**Background**

Contractors and road, rail and water authorities keep steep banks clear of grass, bramble and light brush. Strimmer crews on these banks are slow and at risk, and ride-on mowers can roll over. A specialist maker wants a radio-controlled tracked flail mower, which the operator steers from safe ground. It will be sold and serviced through dealers.

**Goals**

- Work on slopes up to 45° in any direction, with 20 kg of cut brush lying on the head at any head height.
- Carry an 800 mm flail head that follows the ground at a cut of 25 mm or less, and can be held at any height up to 250 mm.
- Cope with both lawn-like grass and standing brush.
- Travel at 4 km/h or more on level ground.
- Mow for two hours without a stop, then be ready again within minutes, far from any mains supply.
- If the radio link fails, or someone presses stop on the machine, travel stops, the machine holds itself on the slope, and the cutting rotor loses its drive.

**Constraints**

- Volume: 200 machines a year.
- Size in any working position: 2,300 mm long, 1,200 mm wide for field gates, and 950 mm high to pass under branches and guard rails.
- Ground clearance between the tracks: at least 100 mm.
- Mass ready to work: 650 kg at most, for a light trailer.
- Thrown objects: ISO 17101-2.
- Environment: dust, chaff, wet grass, hidden stones and wire, in air up to 35 °C.
- Dealers must be able to change cutting and wearing parts with ordinary workshop tools.

# The design

## What a 45° bank asks

I size everything at the 650 kg limit. On 45° the pull along the slope is 650 × 9.81 × sin 45° = 4.5 kN, or 2.25 kN a track. Grip must then reach a coefficient of 1.0, which only deep treads in soft ground can give. On firm or wet banks a winch rope from above must hold the machine; the winch adds mass, and its place, drive and anchor have to be worked out.

Facing downhill, the machine tips over its front idlers. The head, estimated at 105 kg, hangs 514 mm ahead of them and takes 530 Nm from the balance. A 47.5 kg engine at the tail, about 926 mm behind them, gives back 430 Nm. So the engine goes to the rear, and the tanks, pumps and controls stand ahead of it behind a firewall.

Across the slope, the outer roller treads stand 487 mm from the middle. The centre of gravity must therefore stay below 487 mm. The crankshaft lies at 347 mm.

## Three choices that set the layout

| Choice | Option | Result |
|---|---|---|
| Energy | Battery | 12 kW for 2 h is 24 kWh, about 160 kg at 0.15 kWh/kg. That is some 100 kg more than engine and fuel, and slow to refill |
| | **Petrol V-twin, 18 kW** | 47.5 kg and about 13 kg of fuel |
| Rotor drive | Shaft from the engine | Some 1.3 m long, past pumps and tanks, and telescoping as the lift swings 33° |
| | Oil motor on the rotor's end | Ends 618 mm from the middle, 93 mm outside the tracks; 3,180 rpm gives only 45 m/s at the tips |
| | **Oil motor above the shell, with a belt** | Body lies inboard; the belt steps the speed up |
| Sprocket | On the ground run | Axis 190 mm up, so its 190 mm drive flange clears the ground by 95 mm: too low |
| | **Raised at the rear** | Axis 403 mm up, flange 308 mm clear |

Oil costs efficiency, but hoses cross a moving hitch easily, and one engine can serve tracks, rotor, lift and flap.

## Tracks and chassis

Each track is 180 mm wide with 49 links of 60 mm. It runs on a 17-tooth sprocket, an idler, four bottom rollers and a carrier roller.

- **Torque:** 2.25 kN at the 162 mm pitch radius needs 365 Nm a side, plus rolling drag. Each bought hub drive gives 450 Nm rated and 700 Nm peak, and includes a spring-applied brake.
- **Speed:** 78 rpm × 17 × 60 mm = 4.8 km/h.
- **Tension:** a 7.4 kN gas spring backs each idler. In reverse it holds about 3.8 kN in each run, or 615 Nm at the sprocket. A track carrying half the weight at a grip of 1.0 reaches 517 Nm, so there the idler yields to stones and not to drive. On a 45° cross slope the lower track can carry nearly all 4.5 kN. If the winch rope takes the side pull, that track can grip up to 730 Nm, so the drive's peak of 700 Nm could push the idler back. A stronger spring or a lower torque limit in reverse has to be worked out.

Two 76.2 × 50.8 × 3 mm cross tubes join the track beams under the tub. With all the weight on one track, 6.4 kN × 109 mm is 695 Nm, or 29 MPa shared between them. Their undersides set the clearance, 130 mm. With ordinary lock nuts the roller axles would reach 7 mm past the tracks' inner edges, about 77 mm above the ground. Low nuts, 15 mm high, let the axles end 1 mm short of those edges.

## Lifting the head and letting it float

Two 45/25 mm cylinders pull up the arms. At 85 bar, 1,100 mm² each on the shortest arm of 142 mm gives 2,650 Nm. Head and frame need about 780 Nm (estimate), and 20 kg of brush at 0.6 m adds 118 Nm. Pilot check valves hold the load. They sit in the valve block, so a burst hose would drop the head. Two steel trestles, 220 mm high, therefore come with each machine. Before any work beneath, they are slid in from the sides under the skids, which hang 240 mm up at full lift, and the head is lowered on to them. They reach in under the side plates, and so catch the head with a skid off too.

For mowing, a float valve frees the cylinders and the skids carry the head. With the skids on level ground, two spring cans pull about 1,070 N each on a 154 mm arm, which takes 330 Nm off the skids. The head also pitches 12° on its own hinge, limited by a slotted top link and steadied by a damper.

The arms and the head turn on greaseable M20 bolts in flanged bronze bushes. Shims take up the welding scatter.

## Rotor, flails and stones

The 14 cc motor turns at 3,180 rpm. Pulleys of 125 and 112 mm bring the rotor to 3,550 rpm, and at a tip radius of 135 mm that is 50 m/s. Tips pass 14 mm above the undersides of the skids, 17 mm inside the liner and 10 mm from the flap's root, so a larger radius has little room.

Torque is 14 cc × 180 bar / 2π × 0.9 = 36 Nm at the motor and 32 Nm at the rotor; 25 Nm is the rated load.

Without a brake the rotor would run on after a stop. A valve on the motor therefore shuts its outlet when the feed ends, and lets the oil round to the inlet only at 110 bar. That brakes the rotor with 14 cc × 110 bar / 2π / 0.9 × 112/125 = 24 Nm, within the belt's rated load. At an estimated 0.06 kg m² it stops from 372 rad/s in about 1 s.

The 32 flails hang in pairs. Each weighs about 0.10 kg at a radius of 94 mm and pulls 1.3 kN. A pair loads its M10 bolt to 25 MPa in double shear, even at the thread root. Self-aligning bearings accept the small misalignment of a welded head.

A front flap swings 68°: open for brush, shut for grass. Its cylinder gives at least 175 Nm against an estimated 150. Behind the rotor, the shell, a rubber apron and 18 chains are there to stop stones.

## Making 200 a year

This volume suits laser-cut, bent and welded plate. Moulds are kept for shapes that sheet can't give.

| Pieces | Material | Process and what it asks |
|---|---|---|
| Tub, rear wall, track beams | S235 | Laser, brake; open sections |
| Bulkhead, arms, lugs, head sides | S355 | Laser, weld; bush bores reamed in line after welding |
| Sprockets | Wear steel 450 HB | Laser; flat plate |
| Rollers, axles | C45 | Turned; bearing seats masked from coating |
| Rotor tube; plugs and lugs | S235; S355 | Sawn, turned, laser; plugs faced and reamed after welding, then balanced |
| Flails | C45 | Laser, bent, hardened, ground |
| Flail bushes, hinge and seal sleeves | 16MnCr5 | Turned, case hardened, ground |
| Hood, arch, lid | DC01 | Laser, brake; cheeks punched with louvres |
| Cowl | ASA | Vacuum formed, trimmed |
| Lenses; grille | PC; ASA | Injection moulded with draft |
| Fuel tank | HDPE | Rotomoulded; rounded corners |
| Skirt, apron | Natural rubber | Die cut |
| Bell housing | 6061-T6 | Turned, drilled |

Engine, pumps, hub drives, tracks, cylinders, valves, cooler, belt and bearings are bought.

## Oil, hoses and the stop circuit

The oil tank is filled to 19 of 24 litres. Nose down at 45°, oil still reaches about 150 mm above the suction port, measured up the tank. The cooler sheds 0.13 kW/K, so 5 kW of loss warms the oil 38 K above the air, to 73 °C on a 35 °C day.

Eight work hoses pass through a window in the bulkhead. Four serve the lift cylinders; the other four, for rotor and flap, cross the hitch in slack loops. The seven sockets on the control box have different pole counts, so no plug fits the wrong one.

Key, stop button, receiver contact and a watchdog lie in series with one safety relay. If any opens, the pumps centre, the brakes set and the engine's ignition is earthed.

## Building and servicing it

1. Weld and coat the chassis; fit wheels and hub drives.
2. Fit the tanks, lower in the engine with its pumps, then add controls, cooler and battery drawer.
3. Fit lift frame, hood, exhaust, spring cans and hitch.
4. Hang the finished head and lever on the tracks.

A flail pair comes off with one bolt. Most bolts come out toward the nearer end of the rotor. The outermost at each end would meet the ring on the side plate after 14 mm, so these two are turned round and come out inward, which leaves about 4 mm between their tips and the rings. A skid comes off with three nuts and two bolts and, once the track is off, a sprocket with nine screws. The motor slides in to release the belt. The lid over the fuel filler has two thumb screws.

## Check against the brief

- **45° slope, loaded head: missed.** Facing downhill with 20 kg of brush, I estimate tipping at 43° with the head fully raised and 46.5° when mowing. A loaded head must be carried low. To cure this, longer tracks must carry the idlers forward, and longer arms the head with them, as the lowered head clears the tracks by only about 30 mm; how far, with a margin beyond 45°, has to be worked out. That adds mass and uses some of the 210 mm of length left. Tipping backwards when facing uphill has yet to be calculated. Side tipping, grip, brake hold and engine lubrication at 45° are to be tested.
- **800 mm head: met as a nominal size.** There are 803 mm between the side plates, but the flails sweep 789 mm. The tracks run 131 mm outside the cut on each side and flatten grass there.
- **Cutting height: met**, 14 mm on the skids and 300 mm raised. Following the ground is to be tested, as the head floats in height and pitch but not sideways.
- **Grass and brush: to be tested.**
- **4 km/h: met**, 4.8 km/h by calculation. A full-speed 45° climb takes 4.5 kN × 1.33 m/s = 6.0 kW at the tracks, and the rotor 9.3 kW at 25 Nm. With about 5 kW lost in the oil, that exceeds the engine's 18 kW, so the operator must slow down.
- **Two hours: to be tested.** About 17 litres should last 3 h at a mean 12 kW. Refuelling takes minutes.
- **Stop and hold: to be tested.** The rotor loses drive, and its brake valve stops it in about 1 s by calculation. A welded contact in the one safety relay could keep the drives live, so a second relay in series must be added.
- **Size: met.** Length is 2,040 mm, or about 2,090 mm at worst, with the head lowered and the flap partly open. Width is 1,050 mm. Height is 820 mm, or about 835 mm with the head raised and flap open.
- **Clearance: met**, 130 mm. The roller axles lie lower, but within the tracks' width.
- **Mass: to be tested.** The estimate is 550 kg dry and may run to 600 kg. Oil and fuel add about 30 kg. That leaves 20 to 70 kg for the longer tracks and arms, winch and front chains, so the margin may be thin, and the mass of each must be settled before release.
- **ISO 17101-2: missed** with the flap open, **to be tested** with it shut. The open flap leaves the front exposed. Chains must hang there while it is open, so far ahead that brush can't press them into the flails. How far has to be worked out; that may take length too, and they may hold back brush.
- **Dust, chaff, wet grass, stones and wire: to be tested.** Screens guard the cooler and the engine's fan, a cyclone cleans the engine's air, and rings keep wire off the rotor's shaft.
- **35 °C air: to be tested**, 73 °C oil by calculation.
- **Ordinary tools: met** for skids, belt, sprockets and flails. Bearings and bronze bushes need a press; the buyer must say whether dealers have one.

Two more weak spots remain. The outer rotor seals run at 8.4 m/s, near the limit for NBR, and depend on regular greasing; FKM seals must replace them unless the seals' maker clears NBR for grease at this speed. The can springs have an estimated fatigue reserve of only 1.2 over the full stroke, and need a redesign for a smaller stress range.

Still missing from the model that follows:

- **Release waits for:** longer tracks and arms, winch, front chains, trestles, second safety relay, stronger idler springs or a torque limit in reverse, redesigned can springs, and FKM rotor seals unless NBR is cleared.

design.py (build123d, millimetres) builds the pieces and their assembly, and ends with product, the parts list, where each made piece names the folder of its shop programs. Its other words: bodies: what moves as one, the first standing still; joins: how the copies of a body hold; joints: a tree, each at 0 in the pose drawn; stops: copies that meet at the end of a range; loops: pins that close a linkage; couples: gears, screws, belts and cables; springs: their two ends; cables: drawn only; order: each copy with the way it comes from, and how far; show: about six seconds of the product at work; yearly: how many are made in a year; spec: the ratings, loads, sizes and flows of such a product; drives: what moves each axis; tools: tool points with their payload. Part 1 of 6:

FILE: design.py
"""Radio-controlled tracked slope mower with a hydraulic flail head. The head is at -x, the machine's left at -y."""

import functools
import math

from build123d import *


# ---------------------------------------------------------------- stock
SKIN, SHEET, WALL, PANEL, TUB_T = 1.52, 1.9, 2.28, 3.04, 3.42
P5, P6, P8, P10, P13, P16 = 4.76, 6.35, 7.94, 9.53, 12.7, 15.88
CLEAR = {3: 3.4, 4: 4.5, 6: 6.6, 8: 9, 10: 11, 12: 13.5, 16: 17.5, 20: 20.4}  # holes for screws
EDGE_BREAK = 0.3  # steel blanks that are too long for the tumbler have their cut edges brushed on both faces, before bending, welding and coating
PLAY = 0.4  # side play of a pivot
WELD_PLAY, SHIM_T = 1.5, 1  # between two weldments; shims are chosen at assembly to leave about 0.5
SIDES = (-1, 1)
UP, DOWN, FRONT, REAR, LEFT, RIGHT = (0, 0, 1), (0, 0, -1), (-1, 0, 0), (1, 0, 0), (0, -1, 0), (0, 1, 0)

# ---------------------------------------------------------------- undercarriage
TRACK_Y, TRACK_W, BAND_T, TREAD_H, LINKS = 435, 180, 18, 20, 49
CORD, BAR_H, HORN_H = 10, 3, 22  # pitch line, drive bars and guide horns, from the band's inside
IDLER, IDLER_R = (-486, 143), 105
SPROCKET, WRAP_R, TIP_R, TEETH, TOOTH_PHASE = (436, 403), 152, 178, 17, 58
ROLLER_R, ROLLER_Z, ROLLER_PITCH = 52, 90, 225
ROLLER_X = [-205 + k * ROLLER_PITCH for k in range(4)]
CARRIER_X, CARRIER_R = 43, 72
WHEEL_HALF, WAIST_HALF, SEAT_AT, BEARING_W, SEAT_D = 52, 34, 32, 14, 46.99  # wheels run on two 6204 bearings in M7 seats
AXLE_D, AXLE_SEAT_D, AXLE_HALF, AXLE_THREAD, WHEEL_FLOAT = 20, 19.98, 89, 31, 0.3  # the inner rings slide on; the second outer ring stops short of its shoulder
DISC_BORE, DISC_SCREW_R = 60, 39
BEAM_HALF, BEAM_FRONT, BEAM_REAR, BEAM_LOW, BEAM_TOP = 67, -372, 512, 78, 207
BEAM_HOLES, BEAM_HOLE_D, BEAM_RING_D = [(-292, 156), (355, 156)], 14, 28
FORK_IN, RECOIL, BRIDGE_X = 55, 40, -400  # the idler yields against its spring
GUIDE, RAM, GUIDE_FRONT, GUIDE_L = 44.45, 38.1, -284, 200
BLOCK_X, BLOCK_L, BLOCK_W = -55, 50.8, 76
BLOCK_SCREWS = [(x, y) for x in (-13, 13) for y in (-25, 25)]
RAM_Z, RAM_X, RAM_L, SEAT_T, SEAT_GRIP, ADJUSTER_L = BEAM_TOP + GUIDE / 2, BRIDGE_X + P10, 265, 47, 16, 160
GAS_D, GAS_L, GAS_STROKE = 32, 195, 50  # a gas spring holds its 7.4 kN within itself: the idler stands up to 615 Nm at the sprocket, more than a track grips
SEAT_X = RAM_X + GAS_L
DRUM_D, SPROCKET_SCREW_R, SPROCKET_SCREWS, DRIVE_PILOT, DRIVE_SCREW_R = 180, 108, 9, 130, 80
DRUM_TURN, DRUM_PLUG_TURN, DRUM_COVER = 84, -61, 151
DRIVE_PORT_X, DRIVE_PORTS = -48, [(295, -20, 16), (255, -20, 22), (255, 20, 22), (295, 20, 12)]  # y, height and size: case drain, loop out and back, brake
DRIVE_PAD_R, DRIVE_PAD_LOW = 104, 192  # pads carry the tracks' pull along the tub's walls to the firewall and the rear wall

# ---------------------------------------------------------------- chassis
TUB_HALF, TUB_LOW, TUB_FRONT, TUB_HEEL, TUB_REAR, TUB_TOP = 326, 181, -332, 544, 671, 590
TUB_STEP, REAR_TOP, FIREWALL_X = 212, 668, 256
FLOOR, TUB_IN, BULKHEAD_BACK = TUB_LOW + TUB_T, TUB_HALF - TUB_T, TUB_FRONT + P10
CROSS_X, CROSS_W, CROSS_H, GUSSET_OFF = (-143, 212), 76.2, 50.8, 27
TOWER_IN, CAN_Y, CAN_D, CAN_WALL = 174, 141, 63.5, 4.76
TOWER_OUT, HORN_Y = TOWER_IN + P8, 2 * CAN_Y - TOWER_IN - P8 / 2
TRUNNION = (-494, 603)

# ---------------------------------------------------------------- lift frame and hitch
PIVOT, LIFT_TOP, LIFT_PIN, CAN_PIN, ARM_TUBE = (-397, 310), (-397, 540), (-609, 348), (-572, 305), (-620, 290)
LIFT_RANGE, FLOAT_RANGE, FLAP_RANGE = (-21, 12), (0, 12), (-68, 0)  # the skids meet level ground at -15, and follow it 50 down into a dip
BUSH_D, BUSH_FLANGE, ARM_TUBE_D = 25, 2, 50.8
INNER_ARM = TOWER_OUT + WELD_PLAY + BUSH_FLANGE  # inner faces of the two plates of an arm
OUTER_ARM = 258
LIFT_Y, LIFT_EYE_W = 226, 30
HITCH, HITCH_LEAN, HITCH_H = (-710, 294), 15, 263
HITCH_BOLTS = [(44, 25), (35, 226)]  # behind the hitch plate's face, and up it
MOUNT_BOLTS = [(y, z) for y in (-160, 160) for z in (85, 210)]
HEAD_PIVOT, LINK_PIN = (-754, 401), (-669, 579)
CAN_TOP, CAN_FOOT, CAN_CAP, PISTON_Z, PISTON_T, ROD_END = 42, -226, 10, -40, 10, 30  # along a can, from its trunnion
CAN_SPRING = dict(wire=6, outer=51, active_coils=14, free_length=238, fitted_length=PISTON_Z - CAN_FOOT - CAN_CAP)  # shot-peened, as it works at every stroke of the lift
NARROW, WIDE, EYE_H = 17, 34, 38  # gaps of the forks for 12 and 16 mm pins, with room for welding and coat; height of an eye lug

# ---------------------------------------------------------------- flail head, from the rotor's axis
ROTOR, HEAD_HALF = (-1000, 311), 408
HEAD_IN = HEAD_HALF - P6
SOLE = [(-270, 24), (-204, -71), (-29, -141), (146, -163), (255, -122)]
SOLE_W, SKID_STUDS, SKID_HOLES = 46, [(-89, -100), (91, -139), (172, -133)], [(-243, 11), (-194, -55)]
SHELL = [(208, -50, 6), (208, 91, 6), (38, 166, 6), (-26, 171)]
SHELL_T, SHELL_LIP, APRON_L = TUB_T, (190, -96), 70  # shell and rubber apron close the back of the rotor down to the skids
LINER_FOOT, LINER_HEAD_X = 8, 75  # a plate across the shell's corner makes it a box
RIB_SECTION, RIB_W = [(231, -58), (56, 128, 100), (-205, 77)], 34
PIVOT_RIB_Y, STIFF_RIB_Y, FLAP_Y, DAMPER_Y = 212, 125, -170, -85
FLAP_HINGE, FLAP_PIN, FLAP_BASE, TOWER_PIN = (-52, 172), (-26, 246), (258, 212), (8, 284)
FLAP_FACE, FLAP_T = [(-35, 190), (-100, 322, 4), (-148, 374, 4), (-190, 347)], PANEL
KNUCKLE_TAIL = 24  # the flap's root curls round its hinge, and keeps within 3 of the shell's edge at every angle
FLAP_ARM_EDGE, FLAP_STOP_X, FLAP_STOP_SLOPE, FLAP_STOP_SIZE = [(-137, 316), (-64, 140)], -170, 10, (42, 12)
FLAP_PLAY, FLAP_TUBE_AT = 1.2, 39  # side play for two weldments; the torque tube, along the flap
FLAP_HALF = HEAD_IN - FLAP_PLAY - BUSH_FLANGE - P10
SKIRT_SLITS, SKIRT_SLIT_W, SKIRT_SLIT_ROOT = (-255, -120, 120, 255), 8, 10
SKIRT_T, SKIRT_L, SKIRT_LAP, SKIRT_SCREW, SKIRT_SCREWS, SKIRT_PITCH = 8, 112, 32, 15, 7, 122
CHAIN_ROD, CHAIN_ROD_D = (243, 26), 9.525
CHAIN_STATIONS, CHAIN_PITCH, CHAIN_SPACER_L, CHAIN_LUG_EVERY = 12, 31.5, 24.5, 4  # stations on each side of the middle; every fourth is a lug
CHAIN_LUG_Y = CHAIN_STATIONS * CHAIN_PITCH
ROTOR_D, ROTOR_WALL, ROTOR_HALF, PLUG_FACE = 88.9, 4.76, 378, 384
STATION_TURNS = [a + turn for turn in (0, 315) for a in (0, 90, 180, 270, 180, 270, 0, 90)]  # in each run of eight, forces and couples cancel
STATIONS, STATION_PITCH, FLAIL_R, LUG_GAP = len(STATION_TURNS), 48, 63, 11  # flails in pairs
FLAIL_W, FLAIL_SHANK, FLAIL_LEG, FLAIL_BEND = 34, 36, 44, 42  # the tips pass 14 above the skids' soles, and 10 inside the flap's root
WEIGHT_Y, WEIGHT_R, WEIGHT_ARC = 336, 53, 64  # balance weights
STUB_D, STUB_SCREW_R, STUB_PILOT, ROTOR_SEAT, ROTOR_BEARING_W, PULLEY_END = 35.01, 29, 25, 411, 17, 490  # self-aligning 1207 bearings on k6 seats
SEAL_W, INNER_SEAL, OUTER_SEAL, SEAL_SLEEVE_L = 7, (42, 62), (45, 72), 10.5  # DIN 3760, on both sides of a bearing
HOUSING_D, HOUSING_SCREW_R, HOUSING_TURN, HOUSING_SPIGOT, HOUSING_FLANGE, HOUSING_SEAT_D = 160, 64, 41, 96, 10, 71.99
MOTOR, MOTOR_PULLEY_D, ROTOR_PULLEY_D, PULLEY_W = (152, 262), 125, 112, 44  # the belt steps the motor's speed up
MOTOR_RPM = 3180  # on the oil of the 14 cc pump, with the engine at 3600 rpm
MOTOR_SLIDE = (-20, 25)  # in to fit the belt, out to take up its stretch
SAE_A_PILOT, SAE_A_BOLTS = 82.55, 106.4  # SAE J744 A two-bolt flange
COVER_R, COVER_Y, COVER_TABS, GUARD_R, GUARD_W, GUARD_POSTS = 122, 165, (20, 95, 140), 96, 100, (105, 198)
KEY_W, KEY_H, KEY_L, KEY_DEPTH = 10, 8, 36, 5  # DIN 6885 A

# ---------------------------------------------------------------- hood
HOOD_HALF, HOOD_TOP, HOOD_KNEE, HOOD_RIDGE, HOOD_LOW = TUB_HALF + SKIN, 778, 675, 262, 370
ARCH_HALF, ARCH_TOP, ARCH_KNEE, ARCH_RIDGE, ARCH_LOW = 337, 809, 690, 270, 385
BROW_FOOT, BROW_LEAN = (-276, 692), 13
HOOD_SCREWS, ARCH_SCREW, BROW_SCREWS = [(-50, 490), (240, 552), (640, 570)], (-85, 402), [(-281, y) for y in (-140, 0, 140)]
CHEEK = [(-280, 690), (-305, 690), (-336, 640), (-352, 595), (-368, 520), (-367, 440), (-346, 345), (-110, 345)]
CHEEK_SCREWS, LOUVRE_X, LOUVRE_W, LOUVRE_H = [(-294, 520), (-294, 417), (-218, 507)], -264, 26, 8
LOUVRES = [(472, 48), (421, 74), (370, 112)]  # height and length
VENT_FOOT, VENT_PITCH, VENT_LEAN, VENT_W, VENT_L = (-9, 505), 55, 31, 36, 148
LID_HALF, LID_SCREWS = 256, [(273, -150), (273, 150)]
LID_SECTION = [(287, HOOD_TOP + SKIN), (256, HOOD_TOP + SKIN, 2), (250, 799, 2), (150, 814, 250), (-186, 790)]
COWL_T, COWL_HALF, COWL_FLAT, COWL_SWEEP = 3, 325, 140, 100
COWL_ROWS = [(340, -443), (380, -455), (420, -464), (460, -468), (500, -469), (550, -463), (600, -450), (640, -435), (675, -416), (700, -399), (725, -378), (745, -356), (770, -325), (795, -294)]  # z, x
COWL_EDGE = [(175, 784, 8), (COWL_HALF, 709, 8), (COWL_HALF, 365, 8), (294, 370, 8), (285, 440, 60), (285, 598, 35), (116, 598, 8), (95, 634, 8)]  # y, z
COWL_SCREWS = [(-125, 763), (0, 763), (125, 763), (-140, 624), (140, 624)]
LENS_T, GRILLE_GROOVES = 3.5, (664, 673, 722)
COWL_WINDOWS = [(-172, 697, 110, 36), (0, 700, 150, 44), (172, 697, 110, 36)]  # y, z, width, height
LENS = [(92, 657, 4), (172, 657, 12), (196, 669, 20), (232, 671, 20), (272, 696, 14), (258, 728, 18), (92, 728, 4)]
GROMMET_LIP, LAMP, LAMP_HOLE, LAMP_HOLE_D = 3, (170, 688), (-115, 688), 16
SILENCER, SILENCER_X, SHIELD_R, SHIELD_ARC = (-415, 699), (-45, 420), 86, (-108, 150)  # y, z; angles upward from outboard
SHIELD_SCREWS = [(x, a) for x in (-15, 45, 325, 390) for a in (48, -57)]
STAY_X, STAY_EYES, STAY_FOOT_Z, STAY_SCREW_OFF = (96, 266), [(-373, 627), (-349, 650)], 578, (48, 68)
HOOD_SLITS, HOOD_HOLE = [(188, 553, 20), (208, 570, 18), (383, 571, 18), (450, 576, 13)], (-106, 597)  # foot and length of the slanted slits under the silencer
EXHAUST_X, INTAKE, INTAKE_SCREW_OFF = 341, (120, 622), 38
HOOP_D, HOOP_R, HOOP_Y, HOOP_FRONT, HOOP_BACK, HOOP_LOW, HOOP_FOOT_Y, HOOP_SCREW_Z = 31.75, 64, 308, 590, 756, 450, 135, 415
HOOP_WALL, SOCKET_D, SOCKET_WALL, SOCKET_L = 3, 41.275, 4.7, 52
BEACON, RECEIVER, SWITCH_Y = (440, 20), (400, 150), (-60, 60)
OPENING_W, HATCH_X, HATCH_LAP, HATCH_SCREWS = 450, 336, 12, [(x, s * 237) for x in (346, 465, 584) for s in SIDES]  # over the engine

# ---------------------------------------------------------------- power pack and electrics
# The engine stands at the tail, against the head's weight. Tanks, pumps and controller lie in the cool bay before the firewall.
MOUNT_H, CRANK_H, ENGINE_X, BELL_L = 30, 133, 295, 120
CRANK_L, ENGINE_PILOT, BELL_SCREW_R = 73, 146.05, 82.55  # SAE J609 shaft, pilot and bolt circle
CRANK_Z = FLOOR + MOUNT_H + CRANK_H
ENGINE_FEET, SUMP_PLUG = [(x, y) for x in (14, 214) for y in (-140, 140)], 115
BELLY_AT, BELLY_SIZE, BELLY_LAP = (410, 240), (160, 130), 12  # hand holes to the oil filter and the starter; hot air leaves through their covers
TANK_X, TANK_Y, TANK_TOP, TANK_BOLTS, TANK_BOSS = (-150, 240), (-310, -132), 540, [(-60, 318), (130, 260)], TUB_IN - 310
SUCTION, SUCTION_BORE, BAFFLE, TANK_DRAIN, TANK_PAD_TOP = (160, 228), 32, (95, 430), (20, -220), TANK_TOP + P5 + P10
FILTER_AT, FILLER_AT, CASE_DRAIN_AT = (-85, -195), (50, -165), (-15, -155)
FUEL_L, FUEL_W, FUEL_H, FUEL_REAR, FUEL_Y, FUEL_WALL, FUEL_NECK, PICK_UP_D, STRAP_W = 285, 180, 405, 240, 222, 4, (-95, -37), 16, 30
FUEL_DRAINS, CHOCK = [(-56, 185), (-56, 215)], (120, 45)  # the hoses of the spill tray and of the vent end under the floor
BATTERY_X, BATTERY_Y, BATTERY_SIZE, DRAWER_W, DRAWER_TOP, DOOR_LAP = 576.5, 232, (181, 77, 167), 110, 418, 25
VALVE_Z, VALVE_SCREWS, HOSE_Z = 445, [(y, z) for y in (-68, 68) for z in (-30, 30)], 604
VALVE_OUTLETS = [(32, -75), (72, -57), (32, -39), (72, -21), (108, 8), (76, 40), (32, 60), (108, 78)]  # on top of the block, 36 or more apart
COOLER_Z, COOLER_SIZE, COOLER_FANS, COOLER_FAN_D = 564, (45, 500, 176), (-100, 100), 166
COOLER_SCREWS, COOLER_PORTS = [(y, z) for y in (-260, 260) for z in (-60, 60)], [(-222, -24), (-222, 36)]
DUCT_D, DUCT_L, DUCT_HOLE, DUCT_SCREWS = 216, 44, 230, [(y, z) for y in (-128, 128) for z in (-34, 34)]
NOTCH_R, PANEL_HALF, PANEL_SCREWS, ROOF_SCREWS = 74, 96, [(y, z) for y in (-85, 85) for z in (505, 752)], [(315, -60), (315, 60)]
BOX_MIDDLE, BOX_SIZE, BOX_FEET, REAR_THREAD = 655, (240, 160, 56), [(y, z) for y in (-55, 55) for z in (-55, 55)], 10
BOX_LID_SCREWS = [(x, y) for x in (-112, 112) for y in (-72, 72)]
SOCKET_X = dict(battery=-90, engine=-54, cooler=-18, pumps=18, valves=54, lamps=90)  # along the box's bottom
POLES, HOOD_SOCKET = dict(battery=2, lamps=3, pumps=5, cooler=6, engine=7, valves=9, hood=12), 50  # no plug fits another's socket
BOARD_SIZE, BOARD_T, BOARD_Z, BOARD_HOLES = (206, 126), 1.6, 14, [(x, y) for x in (-82, 0, 82) for y in (-57, 57)]


# ---------------------------------------------------------------- geometry helpers
def polar(r, degrees, about=(0, 0)):
    return about[0] + r * math.cos(math.radians(degrees)), about[1] + r * math.sin(math.radians(degrees))


def heading(a, b):
    return math.degrees(math.atan2(b[1] - a[1], b[0] - a[0]))


def less(p, origin):
    return (p[0] - origin[0], p[1] - origin[1], *p[2:])


def plus(p, origin):
    return (p[0] + origin[0], p[1] + origin[1], *p[2:])


def swung(p, about, degrees):
    """The point (x, z) after turning about an axis along +y."""
    return polar(math.dist(p[:2], about), heading(about, p) - degrees, about)


def at_height(a, b, z):
    return a[0] + (b[0] - a[0]) * (z - a[1]) / (b[1] - a[1]), z


def at_x(a, b, x):
    return x, a[1] + (b[1] - a[1]) * (x - a[0]) / (b[0] - a[0])


def mirrored(half):
    """A whole outline from its half at +x."""
    return half + [(-p[0], *p[1:]) for p in reversed(half)]


def turn_at(a, p, b):
    return (heading(p, b) - heading(a, p) + 180) % 360 - 180


def path_edges(corners, closed=False):
    """Lines through the corners (x, y). A third number rounds that corner; a negative one chamfers it."""
    count, marks = len(corners), []
    for k, p in enumerate(corners):
        size = p[2] if len(p) > 2 and (closed or 0 < k < count - 1) else 0
        if not size:
            marks.append([p[:2]])
            continue
        a, b = corners[k - 1], corners[(k + 1) % count]
        turn = turn_at(a, p, b)
        back = size * math.tan(math.radians(abs(turn) / 2)) if size > 0 else -size
        start, end = polar(back, heading(p, a), p), polar(back, heading(p, b), p)
        centre = polar(size, heading(a, p) + math.copysign(90, turn), start)
        marks.append([start, polar(size, heading(centre, p), centre), end] if size > 0 else [start, end])
    edges = []
    for k, mark in enumerate(marks):
        if len(mark) > 1:
            edges.append(Edge.make_three_point_arc(*mark) if len(mark) == 3 else Edge.make_line(*mark))
        if (closed or k < count - 1) and math.dist(mark[-1], marks[(k + 1) % count][0]) > 1e-6:
            edges.append(Edge.make_line(mark[-1], marks[(k + 1) % count][0]))
    return edges


def layer(section, t, depth):
    """The line at a depth inside a bent sheet. The section lists one face, with inner bend radii; the metal lies on its left."""
    line = [polar(depth, heading(section[0], section[1]) + 90, section[0])]
    for a, p, b in zip(section, section[1:], section[2:]):
        turn = turn_at(a, p, b)
        corner = polar(depth / math.cos(math.radians(turn / 2)), heading(a, p) + 90 + turn / 2, p)
        line.append((*corner, p[2] + (t - depth if turn > 0 else depth)))
    return line + [polar(depth, heading(section[-2], section[-1]) + 90, section[-1])]


class Outline(BaseSketchObject):
    """A polygon with rounded or chamfered corners."""

    def __init__(self, corners, mode=Mode.ADD):
        super().__init__(Face(Wire(path_edges(corners, closed=True))), mode=mode)


class Strip(Outline):
    """The cross-section of a bent sheet."""

    def __init__(self, section, t):
        super().__init__(layer(section, t, 0) + layer(section, t, t)[::-1])


def holes(points, d):
    add([Pos(*p) * Face(Wire.make_circle(d / 2)) for p in points], mode=Mode.SUBTRACT)


def rod(start, end, d, mode=Mode.ADD):
    """A round boss, pipe or bore between two points."""
    way = Vector(end) - Vector(start)
    add(Solid.make_cylinder(d / 2, way.length, Plane(origin=start, z_dir=way)), mode=mode)


def block(x, y, z, mode=Mode.ADD):
    add(Solid.make_box(x[1] - x[0], y[1] - y[0], z[1] - z[0], Plane((x[0], y[0], z[0]))), mode=mode)


def ring_of(r, count, start=0):
    return [polar(r, start + 360 * k / count) for k in range(count)]


def side(x=0, y=0, z=0):
    """Stands a plate up along the machine: its x stays, its y points up."""
    return Pos(x, y, z) * Rot(90, 0, 0)


def across(x=0, y=0, z=0):
    """Stands a plate up across the machine: its x is the machine's y, its y points up."""
    return Pos(x, y, z) * Plane.YZ.location


def toward(point, way, x_dir=None):
    return Plane(origin=point, z_dir=way, x_dir=x_dir).location


def outboard(p, y, s):
    """At (x, z) and y from the middle on side s, with its axis pointing outward."""
    return toward((p[0], s * y, p[1]), (0, s, 0), (1, 0, 0))


def inboard(p, y, s):
    return toward((p[0], s * y, p[1]), (0, -s, 0), (1, 0, 0))


def strut(base, tip, y):
    """The frame of a cylinder or link: origin on its base pin, -x toward its other pin, z up."""
    return Pos(base[0], y, base[1]) * Rot(0, 180 - heading(base, tip), 0)


def hull(circles):
    """Corners of the band that runs clockwise round circles (centre, radius)."""
    normals = [heading(a, b) + 90 - math.degrees(math.asin((ra - rb) / math.dist(a, b))) for (a, ra), (b, rb) in zip(circles, circles[1:] + circles[:1])]
    corners = []
    for (centre, r), before, after in zip(circles, normals[-1:] + normals, normals):
        wrap = (before - after) % 360
        corners += [(*polar(r / math.cos(math.radians(wrap / 4)), before - wrap * share, centre), r) for share in (0.25, 0.75)]
    return corners


# ---------------------------------------------------------------- worked out from the sizes above
TRACK_WHEELS = [(IDLER, IDLER_R), (SPROCKET, WRAP_R), ((ROLLER_X[-1], ROLLER_Z), ROLLER_R)]
RUN_ANGLE = heading(IDLER, SPROCKET) + math.degrees(math.asin((WRAP_R - IDLER_R) / math.dist(IDLER, SPROCKET)))
CARRIER = (CARRIER_X, IDLER[1] + (CARRIER_X - IDLER[0]) * math.tan(math.radians(RUN_ANGLE)) + (IDLER_R - CARRIER_R - 0.1) / math.cos(math.radians(RUN_ANGLE)))
ON_HEAD, ON_HITCH = Pos(ROTOR[0], 0, ROTOR[1]), Pos(HITCH[0], 0, HITCH[1]) * Rot(0, HITCH_LEAN, 0)


def from_hitch(p):
    return swung(plus(p, HITCH), HITCH, HITCH_LEAN)


def to_hitch(p):
    return less(swung(p, HITCH, -HITCH_LEAN), HITCH)


def on_shell(x):
    """The point of the shell's top at x."""
    return at_x(*(SHELL[1:3] if x > SHELL[2][0] else SHELL[2:]), x)


def lip_frame(bend, edge, s):
    """On the outside of a sheet's edge: x runs across the machine, y on along the rubber that hangs there."""
    x, z = polar(1, heading(bend, edge) - s * 90)
    return toward((edge[0], 0, edge[1]), (x, 0, z), (0, s, 0))


def stroke(base, pin, hinge, angles):
    """How far a strut from base to pin is shortened and lengthened as the pin swings about the hinge."""
    return sorted(math.dist(base, swung(pin, hinge, a)) - math.dist(base, pin) for a in angles)


FLAP_WAY = heading(*FLAP_FACE[:2])
KNUCKLE_R = math.dist(FLAP_HINGE, FLAP_FACE[0]) * math.sin(math.radians(FLAP_WAY - heading(FLAP_HINGE, FLAP_FACE[0])))
KNUCKLE = polar(KNUCKLE_R * math.sqrt(2), FLAP_WAY - 135, FLAP_HINGE)
FLAP_SECTION = [polar(KNUCKLE_R + KNUCKLE_TAIL, FLAP_WAY + 90, KNUCKLE), (*KNUCKLE, KNUCKLE_R - FLAP_T), *FLAP_FACE[1:]]
SHELL_SECTION = [SHELL_LIP, *SHELL]
SHELL_SLOPE, BELT_ANGLE, BELT_SPAN = heading(SHELL[3], SHELL[2]), heading((0, 0), MOTOR), math.hypot(*MOTOR)
DAMPER_FOOT, DAMPER_SEAT = on_shell(0), (-P10, 180)
DAMPER_PIN = plus(polar(EYE_H, SHELL_SLOPE + 90, DAMPER_FOOT), ROTOR)
DAMPER_BASE = from_hitch((DAMPER_SEAT[0] - EYE_H, DAMPER_SEAT[1]))
LIFT_L, FLAP_L, CAN_L = math.dist(LIFT_TOP, LIFT_PIN), math.dist(FLAP_BASE, FLAP_PIN), math.dist(TRUNNION, CAN_PIN)
LINK_L, DAMPER_L = math.dist(LINK_PIN, plus(TOWER_PIN, ROTOR)), math.dist(DAMPER_BASE, DAMPER_PIN)
LIFT_STROKE, CAN_STROKE = stroke(LIFT_TOP, LIFT_PIN, PIVOT, LIFT_RANGE), stroke(TRUNNION, CAN_PIN, PIVOT, LIFT_RANGE)
FLAP_STROKE = stroke(FLAP_BASE, FLAP_PIN, FLAP_HINGE, FLAP_RANGE)
FLAP_STOP = at_x(*[swung(p, FLAP_HINGE, FLAP_RANGE[0]) for p in FLAP_ARM_EDGE], FLAP_STOP_X)  # where the shut flap's arms land
LINK_STROKE, DAMPER_STROKE = stroke(LINK_PIN, plus(TOWER_PIN, ROTOR), HEAD_PIVOT, FLOAT_RANGE), stroke(DAMPER_BASE, DAMPER_PIN, HEAD_PIVOT, FLOAT_RANGE)
DAMPER_SEATS = (45, 205)  # spring seats, from the base pin
DAMPER_SPRING = dict(wire=6, outer=44, active_coils=13, free_length=175, fitted_length=DAMPER_SEATS[1] - DAMPER_SEATS[0])
LIP, APRON_LIP = lip_frame(*FLAP_FACE[2:], 1), lip_frame(SHELL[0], SHELL_LIP, -1)
SKIRT_Y = [(k - SKIRT_SCREWS // 2) * SKIRT_PITCH for k in range(SKIRT_SCREWS)]
BROW = Plane(origin=(BROW_FOOT[0], 0, BROW_FOOT[1]), x_dir=(0, 1, 0), z_dir=(math.cos(math.radians(BROW_LEAN)), 0, math.sin(math.radians(BROW_LEAN))))
BROW_HEAD = at_height(BROW_FOOT, polar(1, 90 + BROW_LEAN, BROW_FOOT), ARCH_TOP - PANEL)
SHOULDER = heading((HOOD_HALF, HOOD_KNEE), (HOOD_RIDGE, HOOD_TOP))
TAIL = [(TUB_REAR + SKIN, REAR_TOP - 13), (TUB_REAR + SKIN, HOOD_KNEE, 8), (604, HOOD_TOP - 7)]
HOOP_HEEL = TUB_REAR + P6 + HOOP_D / 2
HOOP_Z = at_height(*[polar(PANEL + SOCKET_D / 2, SHOULDER - 90, p)[::-1] for p in ((HOOD_HALF, HOOD_KNEE), (HOOD_RIDGE, HOOD_TOP))], HOOP_Y)[0]

# ---------------------------------------------------------------- the list of pieces
S235, S355, DC01, C45, FREE_CUTTING = "mild steel S235", "structural steel S355", "steel DC01", "steel C45", "free-cutting steel 11SMnPb30"
BLACK, ZINC, DARK, BLUE_GREY = "#26282c paint", "zinc steel", "blackened steel", "#39444f paint"
PIECES = {}


def listed(**entry):
    """Enters the function's piece in the list, under the function's name."""

    def enter(function):
        folder = function.__name__.removeprefix("make_")
        PIECES[folder.replace("_", " ").capitalize()] = entry if "bought" in entry else {"folder": folder, **entry}
        return functools.cache(function)

    return enter


def made(material, finish=BLACK, **more):
    return listed(material=material, finish=finish, **more)


def bought(name, finish, grams, material="steel", **more):
    return listed(bought=name, finish=finish, grams=grams, material=material, **more)


def thread(male, d, pitch, start, end):
    return {"male": male, "d": d, "pitch": pitch, "from": list(start), "to": list(end)}


# ================================================================ standard parts
SOCKET, BUTTON, HEXAGON, GRUB, LOCK_NUT, NUT, THIN_NUT = "ISO4762", "ISO7380", "ISO4017", "ISO4026", "ISO7040", "ISO4032", "ISO4035"
PITCH = {3: 0.5, 4: 0.7, 6: 1, 8: 1.25, 10: 1.5, 12: 1.75, 14: 1.5, 16: 2, 20: 2.5}  # M14 is the fine thread of oil ports
FLATS = {6: 10, 8: 13, 10: 16, 12: 18, 16: 24, 20: 30}
HEXAGON_H = {8: 5.3, 10: 6.4, 12: 7.5, 16: 10}
SOCKET_HEAD = {3: (5.5, 2.5), 4: (7, 3), 6: (10, 5), 8: (13, 6), 10: (16, 8), 12: (18, 10)}  # diameter, key
BUTTON_HEAD = {6: (10.5, 3.3, 4), 8: (14, 4.4, 5), 10: (17.5, 5.5, 6), 12: (21, 6.6, 8)}  # diameter, height, key
NUT_H = {NUT: {10: 8.4}, THIN_NUT: {16: 8}, LOCK_NUT: {6: 7, 8: 9.2, 10: 11.4, 12: 14.4, 16: 19.6, 20: 24}}
WASHERS = {6: (6.4, 12, 1.6), 12: (13, 24, 2.5), 20: (21, 37, 3)}
E_CLIPS = {9: (18.5, 1.1), 12: (23, 1.3)}


def hexagon(flats, low, high, mode=Mode.ADD):
    corners = [(*p, low) for p in ring_of(flats / math.sqrt(3), 6)]
    add(Solid.extrude(Face(Wire.make_polygon(corners)), (0, 0, high - low)), mode=mode)


@functools.cache
def make_screw(standard, d, length):
    with BuildPart() as part:
        rod((0, 0, -length), (0, 0, 0), d)
        if standard == HEXAGON:
            hexagon(FLATS[d], 0, HEXAGON_H[d])
        elif standard == SOCKET:
            head, key = SOCKET_HEAD[d]
            rod((0, 0, 0), (0, 0, d), head)
            hexagon(key, 0.45 * d, d, Mode.SUBTRACT)
        elif standard == BUTTON:
            head, high, key = BUTTON_HEAD[d]
            with BuildSketch(Plane.XZ):
                Outline([(0, 0), (head / 2, 0), (head / 2, 0.3 * high), (0.37 * head, 0.75 * high), (0.24 * head, high), (0, high)])
            revolve()
            hexagon(key, 0.3 * high, high, Mode.SUBTRACT)
        elif standard == GRUB:
            hexagon(d / 2, -d / 2, 0, Mode.SUBTRACT)
    return part.part


@functools.cache
def make_nut(standard, d):
    with BuildPart() as part:
        hexagon(FLATS[d], 0, NUT_H[standard][d] * (0.75 if standard == LOCK_NUT else 1))
        rod((0, 0, 0), (0, 0, NUT_H[standard][d]), 0.9 * FLATS[d])
        Hole(d / 2, 30)
    return part.part


def sleeve(bore, outside, length):
    with BuildPart() as part:
        with BuildSketch():
            Circle(outside / 2)
            Circle(bore / 2, mode=Mode.SUBTRACT)
        extrude(amount=length)
    return part.part


@functools.cache
def make_washer(d):
    return sleeve(*WASHERS[d])


@functools.cache
def make_e_clip(groove):
    outside, t = E_CLIPS[groove]
    with BuildPart() as part:
        with BuildSketch():
            Circle(outside / 2)
            Circle(groove / 2, mode=Mode.SUBTRACT)
            Outline([(0, -0.42 * groove), (0.3 * groove, -0.42 * groove), (outside, -groove), (outside, groove), (0.3 * groove, 0.42 * groove), (0, 0.42 * groove)], Mode.SUBTRACT)
        extrude(amount=t)
    return part.part


def standard_part(name, catalogue, finish, **more):
    PIECES[name] = {"bought": catalogue, "finish": finish, **more}
    return name


def screw(standard, d, length, finish=DARK):
    kind = {SOCKET: "socket screw", BUTTON: "button screw", HEXAGON: "hexagon bolt", GRUB: "set screw", "ROD": "threaded rod"}[standard]
    return standard_part(f"{'Black' if finish == DARK else 'Bright'} {kind} M{d}x{length}", f"{standard} M{d}x{length}", finish)


def nut(standard, d):
    return standard_part(f"{ {NUT: 'Nut', THIN_NUT: 'Thin nut', LOCK_NUT: 'Lock nut'}[standard]} M{d}", f"{standard} M{d}", ZINC)


def washer(d):
    return standard_part(f"Washer M{d}", f"ISO7089 M{d}", ZINC)


def e_clip(groove):
    return standard_part(f"E clip {groove}", f"DIN6799 {groove}", DARK)


PIVOT_THREAD = 33
GREASE_WAYS = {70: [21], 110: [25], 115: [41], 140: [18, 90]}  # from the head, to the middle of each bush or eye


def pivot_bolt(length):
    """Its plain shank runs through all the plates and is the pin. The lock nut is run up snug on a washer, and not so tight as to close the fork."""
    return standard_part(f"Pivot bolt M20x{length}", f"greaseable pivot bolt M20 x {length}, 10.9, thread {PIVOT_THREAD} long, with a sunk nipple DIN 3405", "#55585c paint", material="steel",
                         grams=round(85 + 2.4 * length), threads=[thread(True, 20, 2.5, (0, 0, PIVOT_THREAD - length), (0, 0, -length))])


@functools.cache
def make_pivot_bolt(length):
    with BuildPart() as part:
        rod((0, 0, -length), (0, 0, 0), 20)
        hexagon(32, 0, 13)
        rod((0, 0, 12), (0, 0, 13), 7, Mode.SUBTRACT)
        rod((0, 0, -GREASE_WAYS[length][-1] - 3), (0, 0, 13), 3, Mode.SUBTRACT)
        for depth in GREASE_WAYS[length]:
            rod((0, 0, -depth), (11, 0, -depth), 2.5, Mode.SUBTRACT)
    return part.part


@bought("shim ring DIN 988 20 x 28 x 1", "steel", 2)
def make_pivot_shim():
    return sleeve(20.1, 28, SHIM_T)


@bought("shim ring DIN 988 17 x 24 x 1.5", "steel", 3)
def make_hitch_shim():
    return sleeve(17, 24, WELD_PLAY)


def grommet(bore):
    return standard_part(f"Grommet {bore}", f"split rubber grommet, {bore} bore, {grommet_hole(bore)} hole", "black rubber", material="rubber", grams=round(0.4 * bore))


def grommet_hole(bore):
    """It is wide enough for the hose's nut or the cable's end, which go through first."""
    return bore + 10


@functools.cache
def make_grommet(bore):
    waist = grommet_hole(bore) / 2 - 0.1
    return turned([(bore / 2, -WALL - 3, -1), (waist, -WALL - 3), (waist + 1.3, -WALL - 1), (waist + 1.3, -WALL - 0.2), (waist, -WALL - 0.2), (waist, 0), (waist + 2.5, 0), (waist + 2.5, 2, 1), (bore / 2, 2)])


@bought("knurled thumb screw DIN 653 M6 x 10", DARK, 19, threads=[thread(True, 6, 1, (0, 0, 0), (0, 0, -10))])
def make_thumb_screw():
    return turned([(0, -10), (3, -10), (3, 0), (12, 0, -0.5), (12, 5, -0.5), (0, 5)])


@listed(bought="CLINCH M6", finish=ZINC)
def make_clinch_nut():
    with BuildPart() as part:
        rod((0, 0, 0), (0, 0, 4), 11)
        rod((0, 0, -0.9), (0, 0, 0), CLINCH_HOLE)
        Hole(3, 10)
    return part.part


CLINCH_HOLE = 8.7


@bought("square weld nut DIN 928 M8", BLACK, 7, threads=[thread(False, 8, 1.25, (0, 0, 0), (0, 0, 6.5))])
def make_weld_nut():
    with BuildPart() as part:
        block((-7, 7), (-7, 7), (0, 6.5))
        Hole(4, 10)
    return part.part


@bought("thin lock nut ISO 10511 M20", ZINC, 45, threads=[thread(False, 20, 2.5, (0, 0, 0), (0, 0, 15))])
def make_axle_nut():
    """It is low, so that the rollers' axles end within the track's width."""
    with BuildPart() as part:
        hexagon(FLATS[AXLE_D], 0, 11)
        rod((0, 0, 0), (0, 0, 15), 0.9 * FLATS[AXLE_D])
        Hole(AXLE_D / 2, 30)
    return part.part


@bought("weld stud ISO 13918 RD M10 x 20", "steel", 11, threads=[thread(True, 10, 1.5, (0, 0, 4), (0, 0, 20))])
def make_weld_stud():
    with BuildPart() as part:
        rod((0, 0, 0), (0, 0, 20), 10)
    return part.part


@bought("shim ring DIN 988 35 x 45 x 1", "steel", 5)
def make_shim_ring():
    return sleeve(35.1, 45, SHIM_T)  # chosen at assembly: it takes up the scatter of the welded rotor and head


@bought("ball bearing 6204-2RS, 20 x 47 x 14", "steel", 35)
def make_wheel_bearing_inner():
    return sleeve(AXLE_D, 28.6, BEARING_W)


@bought("ball bearing 6204-2RS, 20 x 47 x 14", "steel", 71)
def make_wheel_bearing_outer():
    return sleeve(29, 47, BEARING_W)


@bought("self-aligning ball bearing 1207 C3, 35 x 72 x 17", "steel", 90)
def make_rotor_bearing_inner():
    return sleeve(35, 46, ROTOR_BEARING_W)


@bought("self-aligning ball bearing 1207 C3, 35 x 72 x 17", DARK, 200)
def make_rotor_bearing_outer():
    return sleeve(46.4, 72, ROTOR_BEARING_W)


@bought("shaft seal DIN 3760 AS 42 x 62 x 7", "black rubber", 20, "rubber NBR")
def make_inner_seal():
    return sleeve(INNER_SEAL[0], INNER_SEAL[1] + 0.05, SEAL_W)


@bought("shaft seal DIN 3760 AS 45 x 72 x 7", "black rubber", 30, "rubber NBR")
def make_outer_seal():
    """Its lip faces outward, so that fresh grease purges it."""
    return sleeve(OUTER_SEAL[0], OUTER_SEAL[1] + 0.05, SEAL_W)


@bought("button head screw ISO 7380 M12 x 25", ZINC, 32, threads=[thread(True, 12, 1.75, (0, 0, 0), (0, 0, -25))])
def make_housing_screw():
    return make_screw(BUTTON, 12, 25)


DOG_D = 6


@bought("flanged button head screw M8 x 14 with a 6 mm dog point, 10.9", DARK, 10, threads=[thread(True, 8, 1.25, (0, 0, 0), (0, 0, -8))])
def make_trunnion_screw():
    with BuildPart() as part:
        with Locations((0, 0, 1.5)):
            add(make_screw(BUTTON, 8, 9.5))
        rod((0, 0, 0), (0, 0, 1.5), 18)
        rod((0, 0, -14), (0, 0, -8), DOG_D)
    return part.part


@bought("grease nipple DIN 71412 A M6", ZINC, 4, threads=[thread(True, 6, 1, (0, 0, 0), (0, 0, -5))])
def make_grease_nipple():
    with BuildPart() as part:
        with BuildSketch(Plane.XZ):
            Outline([(0, -5), (3, -5), (3, 4), (2.2, 6), (3.2, 8), (2, 11), (0, 11)])
        revolve()
        hexagon(8, 0, 4)
    return part.part


def fitting_path(bend):
    return [(0, 14), (0, 28 + 15 * math.tan(math.radians(bend / 2)), 15), polar(6 + 15 * math.tan(math.radians(bend / 2)), 90 - bend, (0, 28 + 15 * math.tan(math.radians(bend / 2))))]


def fitting_mouth(bend):
    x, z = polar(26, 90 - bend, fitting_path(bend)[-1])
    return toward((x, 0, z), (math.sin(math.radians(bend)), 0, math.cos(math.radians(bend))))


def hose_fitting(bend):
    """A port adapter, a swivel nut, a bent stem and the ferrule that is crimped on the hose."""
    with BuildPart() as part:
        with BuildSketch(Plane.XY.offset(14)):
            Circle(4.5)
        sweep(path=Plane.XZ * Wire(path_edges(fitting_path(bend))))
        hexagon(17, 0, 15)
        rod((0, 0, -8), (0, 0, 0), 14)
        rod(fitting_mouth(bend).position, (fitting_mouth(bend) * Pos(0, 0, -27)).position, 15)
    return part.part


FITTING_THREAD = [thread(True, 14, 1.5, (0, 0, 0), (0, 0, -8))]  # ISO 6149 M14 x 1.5 port


@bought("swivel hose fitting M14 x 1.5, 45 degrees", ZINC, 70, threads=FITTING_THREAD)
def make_bent_fitting():
    return hose_fitting(45)


@bought("swivel hose fitting M14 x 1.5, 90 degrees", ZINC, 80, threads=FITTING_THREAD)
def make_elbow_fitting():
    return hose_fitting(90)


# ================================================================ undercarriage
def track_line(depth):
    return hull([(centre, r + depth) for centre, r in TRACK_WHEELS])


def track_stations(shift):
    """Frames at each link, on the band's inside: x along the track, z outward. A window lies on the sprocket's first tooth."""
    line = Wire(path_edges(track_line(CORD), closed=True))
    first, frames = line.param_at_point(polar(WRAP_R + CORD, TOOTH_PHASE, SPROCKET)), []
    for k in range(LINKS):
        u = (first + (k + shift) / LINKS) % 1
        p, t = line.position_at(u), line.tangent_at(u)
        out = Vector(-t.Y, t.X) if Vector(-t.Y, t.X).dot(p - line.center()) > 0 else Vector(t.Y, -t.X)
        frames.append(toward((p.X, 0, p.Y), (out.X, 0, out.Y), (out.Y, 0, -out.X)) * Pos(0, 0, -CORD))
    return frames


def frustum(low, high, base, top):
    return Solid.make_loft([Wire.make_polygon([(*p, z) for p in corners]) for corners, z in ((base, low), (top, high))], ruled=True)


@bought("rubber track 180 x 60 x 49, steel cord and drive bars", "#4b4b4b rubber", 16000, "rubber")
def make_track():
    edge = TRACK_W / 2
    treads = [frustum(9, BAND_T + TREAD_H, [(-27, s * 15), (9, s * 15), (22, s * (edge - 0.5)), (-20, s * (edge - 0.5))], [(-17, s * 21), (-2, s * 21), (10, s * (edge - 13)), (-11, s * (edge - 13))]) for s in SIDES]
    horns = [frustum(-HORN_H, 2, [(-5, s * 19), (5, s * 19), (5, s * 27), (-5, s * 27)], [(-11, s * 13), (11, s * 13), (11, s * 31), (-11, s * 31)]) for s in SIDES]
    bar = frustum(-BAR_H, 2, [(-7, -20), (7, -20), (7, 20), (-7, 20)], [(-10, -20), (10, -20), (10, 20), (-10, 20)])
    window = Solid.make_box(36, 22, 40, Plane((-18, -11, -8)))
    with BuildPart() as part:
        for thick, half in ((12, edge), (BAND_T, edge - 22)):
            with BuildSketch(Plane.XZ):
                Outline(track_line(thick))
                Outline(track_line(0), Mode.SUBTRACT)
            extrude(amount=half, both=True)
        add([at * tread for tread, shift in zip(treads, (0.25, 0.75)) for at in track_stations(shift)], clean=False)
        add([at * bar.fuse(*horns) for at in track_stations(0.5)], clean=False)
        add([at * window for at in track_stations(0)], mode=Mode.SUBTRACT, clean=False)
        add(Solid.make_box(1400, 2 * TRACK_W, 5, Plane((-700, -TRACK_W, -5))), mode=Mode.SUBTRACT, clean=False)  # the treads flatten on the ground
    return part.part


BEAM_SECTION = [(BEAM_HALF, BEAM_LOW), (BEAM_HALF, BEAM_TOP, 5), (-BEAM_HALF, BEAM_TOP, 5), (-BEAM_HALF, BEAM_LOW)]


def axle_slot(centre, way):
    with Locations(polar(20, way, centre)):
        SlotCenterToCenter(40, CLEAR[AXLE_D], rotation=way, mode=Mode.SUBTRACT)


@made(S235)
def make_track_beam():
    with BuildPart() as part:
        with BuildSketch(Plane.YZ.offset(BEAM_FRONT)):
            Strip(BEAM_SECTION, P5)
        extrude(amount=BEAM_REAR - BEAM_FRONT)
        with BuildSketch(Plane.XZ):
            Outline([(BEAM_FRONT, BEAM_LOW, 6), (BEAM_REAR, BEAM_LOW, 6), (BEAM_REAR, BEAM_TOP + 1), (BEAM_FRONT, BEAM_TOP + 1)])
            holes(BEAM_HOLES, BEAM_HOLE_D)
            for x in ROLLER_X:
                axle_slot((x, ROLLER_Z), -90)
        extrude(amount=BEAM_HALF + 1, both=True, mode=Mode.INTERSECT)
        with BuildSketch(Plane.XY.offset(BEAM_TOP)):
            with Locations((BEAM_FRONT, 0)):  # room for the idler as it yields
                RectangleRounded(32, 2 * (WAIST_HALF + P13 + 2), 5)
            with Locations(*[(BLOCK_X + x, y) for x, y in BLOCK_SCREWS]):
                Circle(CLEAR[10] / 2)
        extrude(amount=-P5, mode=Mode.SUBTRACT)
    return part.part


@made(S235)
def make_beam_ring():
    return sleeve(BEAM_HOLE_D, BEAM_RING_D, SHEET)


def both_ends(half):
    """A wheel's whole half section. One shoulder is cut back, so that the axle alone sets the bearings' distance."""
    return half + [(p[0], -p[1] + WHEEL_FLOAT * (p[1] == SEAT_AT), *p[2:]) for p in reversed(half)]

def spool(tread_r, waist_r, dish=0):
    """Half section of a wheel with two treads, which straddle the guide horns."""
    rim = [(tread_r - 9, WHEEL_HALF - dish), (tread_r - 6, WHEEL_HALF)] if dish else []
    half = [(20.5, SEAT_AT), (SEAT_D / 2, SEAT_AT), (SEAT_D / 2, WHEEL_HALF - dish, -0.8), *rim, (tread_r, WHEEL_HALF, -1.5), (tread_r, WAIST_HALF), (waist_r, WAIST_HALF)]
    return both_ends(half)


def turned(profile):
    with BuildPart() as part:
        with BuildSketch(Plane.XZ):
            Outline(profile)
        revolve()
    return part.part


@made(C45)
def make_roller():
    return turned(spool(ROLLER_R, 28.5))


@made(C45)
def make_carrier_roller():
    return turned(spool(CARRIER_R, 40, dish=5))


@made(S355)
def make_idler_hub():
    end = WAIST_HALF + P13
    half = [(20.5, SEAT_AT), (SEAT_D / 2, SEAT_AT), (SEAT_D / 2, end, -0.6), (DISC_BORE / 2 - 0.15, end, -0.8), (DISC_BORE / 2 - 0.15, WAIST_HALF), (48, WAIST_HALF, -0.5), (48, WAIST_HALF - 12), (28.5, WAIST_HALF - 12)]
    with BuildPart() as part:
        with BuildSketch(Plane.XZ):
            Outline(both_ends(half))
        revolve()
        with Locations(*ring_of(DISC_SCREW_R, 4, 45)):
            Hole(4)
    return part.part


@made(S235)
def make_idler_disc():
    with BuildPart() as part:
        with BuildSketch():
            Circle(IDLER_R)
            holes([(0, 0)], DISC_BORE)
            holes(ring_of(DISC_SCREW_R, 4, 45), CLEAR[8])
        extrude(amount=P13)
    return part.part


@made(C45, ZINC, threads=[thread(True, 20, 2.5, (0, 0, s * AXLE_HALF), (0, 0, s * (AXLE_HALF - AXLE_THREAD))) for s in SIDES])
def make_wheel_axle():
    half = [(0, AXLE_HALF), (AXLE_SEAT_D / 2, AXLE_HALF, -1.6), (AXLE_SEAT_D / 2, SEAT_AT), (12.7, SEAT_AT, -0.4)]
    return turned(half + [(p[0], -p[1], *p[2:]) for p in reversed(half)])


def dust_collar(wall):
    """It bears on the bearing's inner ring, and its rim keeps dirt off the seal"""
    length = wall - SEAT_AT - BEARING_W
    return turned([(10.15, 0, -0.3), (14, 0), (14, 1), (22.7, 1, -0.3), (22.7, 4, -0.3), (16, 4), (16, length, -0.4), (10.15, length, -0.3)])


@made(FREE_CUTTING, DARK)
def make_long_collar():
    return dust_collar(BEAM_HALF - P5)


@made(FREE_CUTTING, DARK)
def make_short_collar():
    return dust_collar(FORK_IN)


@made(S355)
def make_carrier_bracket():
    with BuildPart() as part:
        with BuildSketch():
            top = CARRIER[1] + 8
            Outline([(62, BEAM_TOP), (146, BEAM_TOP), (146, top, 24), (-7, top, 12), (-7, 308, 30), (62, 272, 20)])
            axle_slot(CARRIER, 90)
            holes([(108, 340)], 4)
        extrude(amount=P6 / 2, both=True)
    return part.part


@made(S355)
def make_fork_plate():
    with BuildPart() as part:
        with BuildSketch():
            notch = BEAM_FRONT - RECOIL  # its floor meets the beam's end before the spring is solid
            Outline([(-502, 95, 12), (-340, 95, 6), (-340, 196, 6), (notch, 196, 2), (notch, BEAM_TOP + 2, 2), (-362, BEAM_TOP + 2, 2), (-362, 256, 4), (-502, 191, 20)])
            axle_slot(IDLER, 180)
        extrude(amount=P6 / 2, both=True)
    return part.part


@made(S355)
def make_fork_bridge():
    with BuildPart() as part:
        with BuildSketch():
            Rectangle(2 * FORK_IN, 41)
            holes([(0, 0)], CLEAR[6])
        extrude(amount=P10)
    return part.part


def box_tube(w, h, wall, r, length, vent=0):
    """A tube that is welded shut at both ends has a vent"""
    with BuildPart() as part:
        with BuildSketch():
            RectangleRounded(w, h, r)
            RectangleRounded(w - 2 * wall, h - 2 * wall, r - wall, mode=Mode.SUBTRACT)
        extrude(amount=length)
        if vent:
            rod((0, -h / 2, length / 2), (0, 0, length / 2), vent, Mode.SUBTRACT)
    return part.part


RAM_TUBE = dict(w=RAM, h=RAM, wall=2.8, r=5, length=RAM_L)
GUIDE_TUBE = dict(w=GUIDE, h=GUIDE, wall=2.8, r=5, length=GUIDE_L)
CROSS_TUBE = dict(w=CROSS_W, h=CROSS_H, wall=3, r=6, length=2 * (TRACK_Y - BEAM_HALF), vent=6)


@made(S355)
def make_fork_ram():
    return box_tube(**RAM_TUBE)


@made(S235)
def make_ram_guide():
    return box_tube(**GUIDE_TUBE)


COVER_HALF = GUIDE / 2 + 1 + PANEL
RAM_COVER = [(COVER_HALF, -17), (COVER_HALF, COVER_HALF, 3), (-COVER_HALF, COVER_HALF, 3), (-COVER_HALF, -17)]


@made(S235)
def make_ram_cover():
    """It goes with the fork, and keeps dirt out of the guide's mouth."""
    with BuildPart() as part:
        with BuildSketch():
            Strip(RAM_COVER, PANEL)
        extrude(amount=GUIDE_FRONT + 2 - RAM_X)
    return part.part


def coil(spring):
    return sleeve(spring["outer"] - 2 * spring["wire"], spring["outer"], spring["fitted_length"])


GAS_SPRING = "nitrogen gas spring 32 x 195, stroke 50, 7.4 kN rising to 12 kN, with an M16 base stud"
GAS_GLAND, GAS_HEAD = GAS_STROKE + 20, 12


@bought(GAS_SPRING, DARK, 560, threads=[thread(True, 16, 2, (0, 0, GAS_L), (0, 0, GAS_L + SEAT_GRIP))])
def make_recoil_spring():
    """z runs back from the piston's tip."""
    with BuildPart() as part:
        rod((0, 0, GAS_STROKE), (0, 0, GAS_L), GAS_D)
        rod((0, 0, GAS_L), (0, 0, GAS_L + SEAT_GRIP), 16)
        rod((0, 0, GAS_STROKE), (0, 0, GAS_GLAND), 20.1, Mode.SUBTRACT)
        rod((0, 0, GAS_GLAND), (0, 0, GAS_GLAND + GAS_HEAD + GAS_STROKE), 25, Mode.SUBTRACT)
    return part.part


@bought(GAS_SPRING, "chrome", 210, threads=[thread(False, 6, 1, (0, 0, 0), (0, 0, 9))])
def make_recoil_piston():
    return turned([(3, 0), (10, 0, -0.5), (10, GAS_GLAND), (12.45, GAS_GLAND), (12.45, GAS_GLAND + GAS_HEAD), (0, GAS_GLAND + GAS_HEAD), (0, 9), (3, 9)])


@made(FREE_CUTTING, ZINC)
def make_spring_seat():
    return turned([(8, 0), (15.6, 0, -0.8), (15.6, SEAT_T, -1), (8, SEAT_T)])  # it couples the spring to the adjuster, inside the ram


@made(S235, "#35342c paint", threads=[thread(False, 16, 2, (-BLOCK_L / 2, 0, 0), (BLOCK_L / 2, 0, 0))])
def make_tension_block():
    with BuildPart() as part:
        Box(BLOCK_L, BLOCK_W, GUIDE)
        rod((-BLOCK_L, 0, 0), (BLOCK_L, 0, 0), 16, Mode.SUBTRACT)
        with Locations(*BLOCK_SCREWS):
            Hole(CLEAR[10] / 2)
    return part.part


@made("wear steel 450 HB")
def make_sprocket():
    root, step = WRAP_R - BAR_H - 0.3, 360 / TEETH
    with BuildPart() as part:
        with BuildSketch():
            Circle(root)
            with PolarLocations(0, TEETH, TOOTH_PHASE):
                Outline([(root - 5, -17), (root + 14, -14, 20), (TIP_R, -7, 3), (TIP_R, 7, 3), (root + 14, 14, 20), (root - 5, 17)])
            holes([(0, 0)], DRUM_D + 0.4)
            holes(ring_of(SPROCKET_SCREW_R, SPROCKET_SCREWS, DRUM_TURN), CLEAR[12])
        extrude(amount=P16 / 2, both=True)
    return part.part


HUB_DRIVE = "hydraulic track drive, piston motor with planetary gearbox and brake, 300 cc, 700 Nm"
DRIVE_FACE = TUB_HALF + P10


@bought(HUB_DRIVE, BLACK, 10000, threads=[thread(False, 12, 1.75, (*p, 0), (*p, 20)) for p in ring_of(DRIVE_SCREW_R, 6)])
def make_drive_case():
    """z points outward from the mounting face"""
    with BuildPart() as part:
        with BuildSketch(Plane.XZ):
            Outline([(0, -110), (48, -110, -8), (48, -20), (DRIVE_PILOT / 2 - 0.2, -20, -1), (DRIVE_PILOT / 2 - 0.2, 0), (95, 0), (95, 22, -2), (76, 22), (76, 58), (50, 58), (50, 110), (0, 110)])
        revolve()
        with Locations(*[(*p, 0) for p in ring_of(DRIVE_SCREW_R, 6)]):
            Hole(6, 23)
        for y, z, d in DRIVE_PORTS:
            rod((0, z, y - DRIVE_FACE), (DRIVE_PORT_X, z, y - DRIVE_FACE), d)
    return part.part


DRUM_SEAT = TRACK_Y - P16 / 2 - DRIVE_FACE
CAP_SCREWS = [(*p, DRUM_COVER + 10) for p in ring_of(33, 4, 30)]


@bought(HUB_DRIVE, BLACK, 9000, threads=[thread(False, 12, 1.75, (*p, DRUM_SEAT), (*p, DRUM_SEAT - 16)) for p in ring_of(SPROCKET_SCREW_R, SPROCKET_SCREWS)])
def make_drive_drum():
    """The turning drum, its cover with two oil plugs, and the cap of the towing disconnect."""
    r, face = DRUM_D / 2, 155
    with BuildPart() as part:
        with BuildSketch(Plane.XZ):
            Outline([(50.1, 58.5), (r, 58.5, -2), (r, DRUM_SEAT - 16), (120, DRUM_SEAT - 16), (120, DRUM_SEAT), (r, DRUM_SEAT), (r, face, -2), (r - 8, face), (r - 8, face - 7), (r - 13, face - 7), (r - 13, face - 4),
                     (39, face - 4), (39, face + 6, -2), (27, face + 6), (27, face + 24, -1.5), (21, face + 24), (21, face + 14), (0, face + 14), (0, 110.1), (50.1, 110.1)])
        revolve()
        with Locations(*[(*p, DRUM_SEAT - 8) for p in ring_of(SPROCKET_SCREW_R, SPROCKET_SCREWS)]):
            Hole(6, 8)
        block((-22, 22), (-2.5, 2.5), (face + 13, face + 22))
        with Locations(*CAP_SCREWS):
            Hole(2, 10)
        with Locations(*[(*p, face - 4) for p in ring_of(60, 2, DRUM_PLUG_TURN)]):
            Hole(7, 10)
    return part.part


@bought(HUB_DRIVE, "#b9b4a8 paint", 60)
def make_drum_ring():
    """The bright snap ring that holds the drum's cover."""
    return turned([(DRUM_D / 2 - 12.9, DRUM_COVER - 3), (DRUM_D / 2 - 8, DRUM_COVER - 3), (DRUM_D / 2 - 8, DRUM_COVER + 2, 1.5), (DRUM_D / 2 - 12.9, DRUM_COVER + 2, 1.5)])


@bought("oil plug DIN 908 M14 x 1.5", ZINC, 20, threads=[thread(True, 14, 1.5, (0, 0, 0), (0, 0, -8))])
def make_oil_plug():
    with BuildPart() as part:
        rod((0, 0, -8), (0, 0, 0), 14)
        rod((0, 0, 0), (0, 0, 4), 21)
        hexagon(6, -2, 4, Mode.SUBTRACT)
    return part.part


PIECES["Drive drum"]["threads"] += [thread(False, 14, 1.5, (*p, DRUM_COVER), (*p, DRUM_COVER - 10)) for p in ring_of(60, 2, DRUM_PLUG_TURN)]
PIECES["Drive drum"]["threads"] += [thread(False, 4, 0.7, p, (*p[:2], p[2] - 10)) for p in CAP_SCREWS]
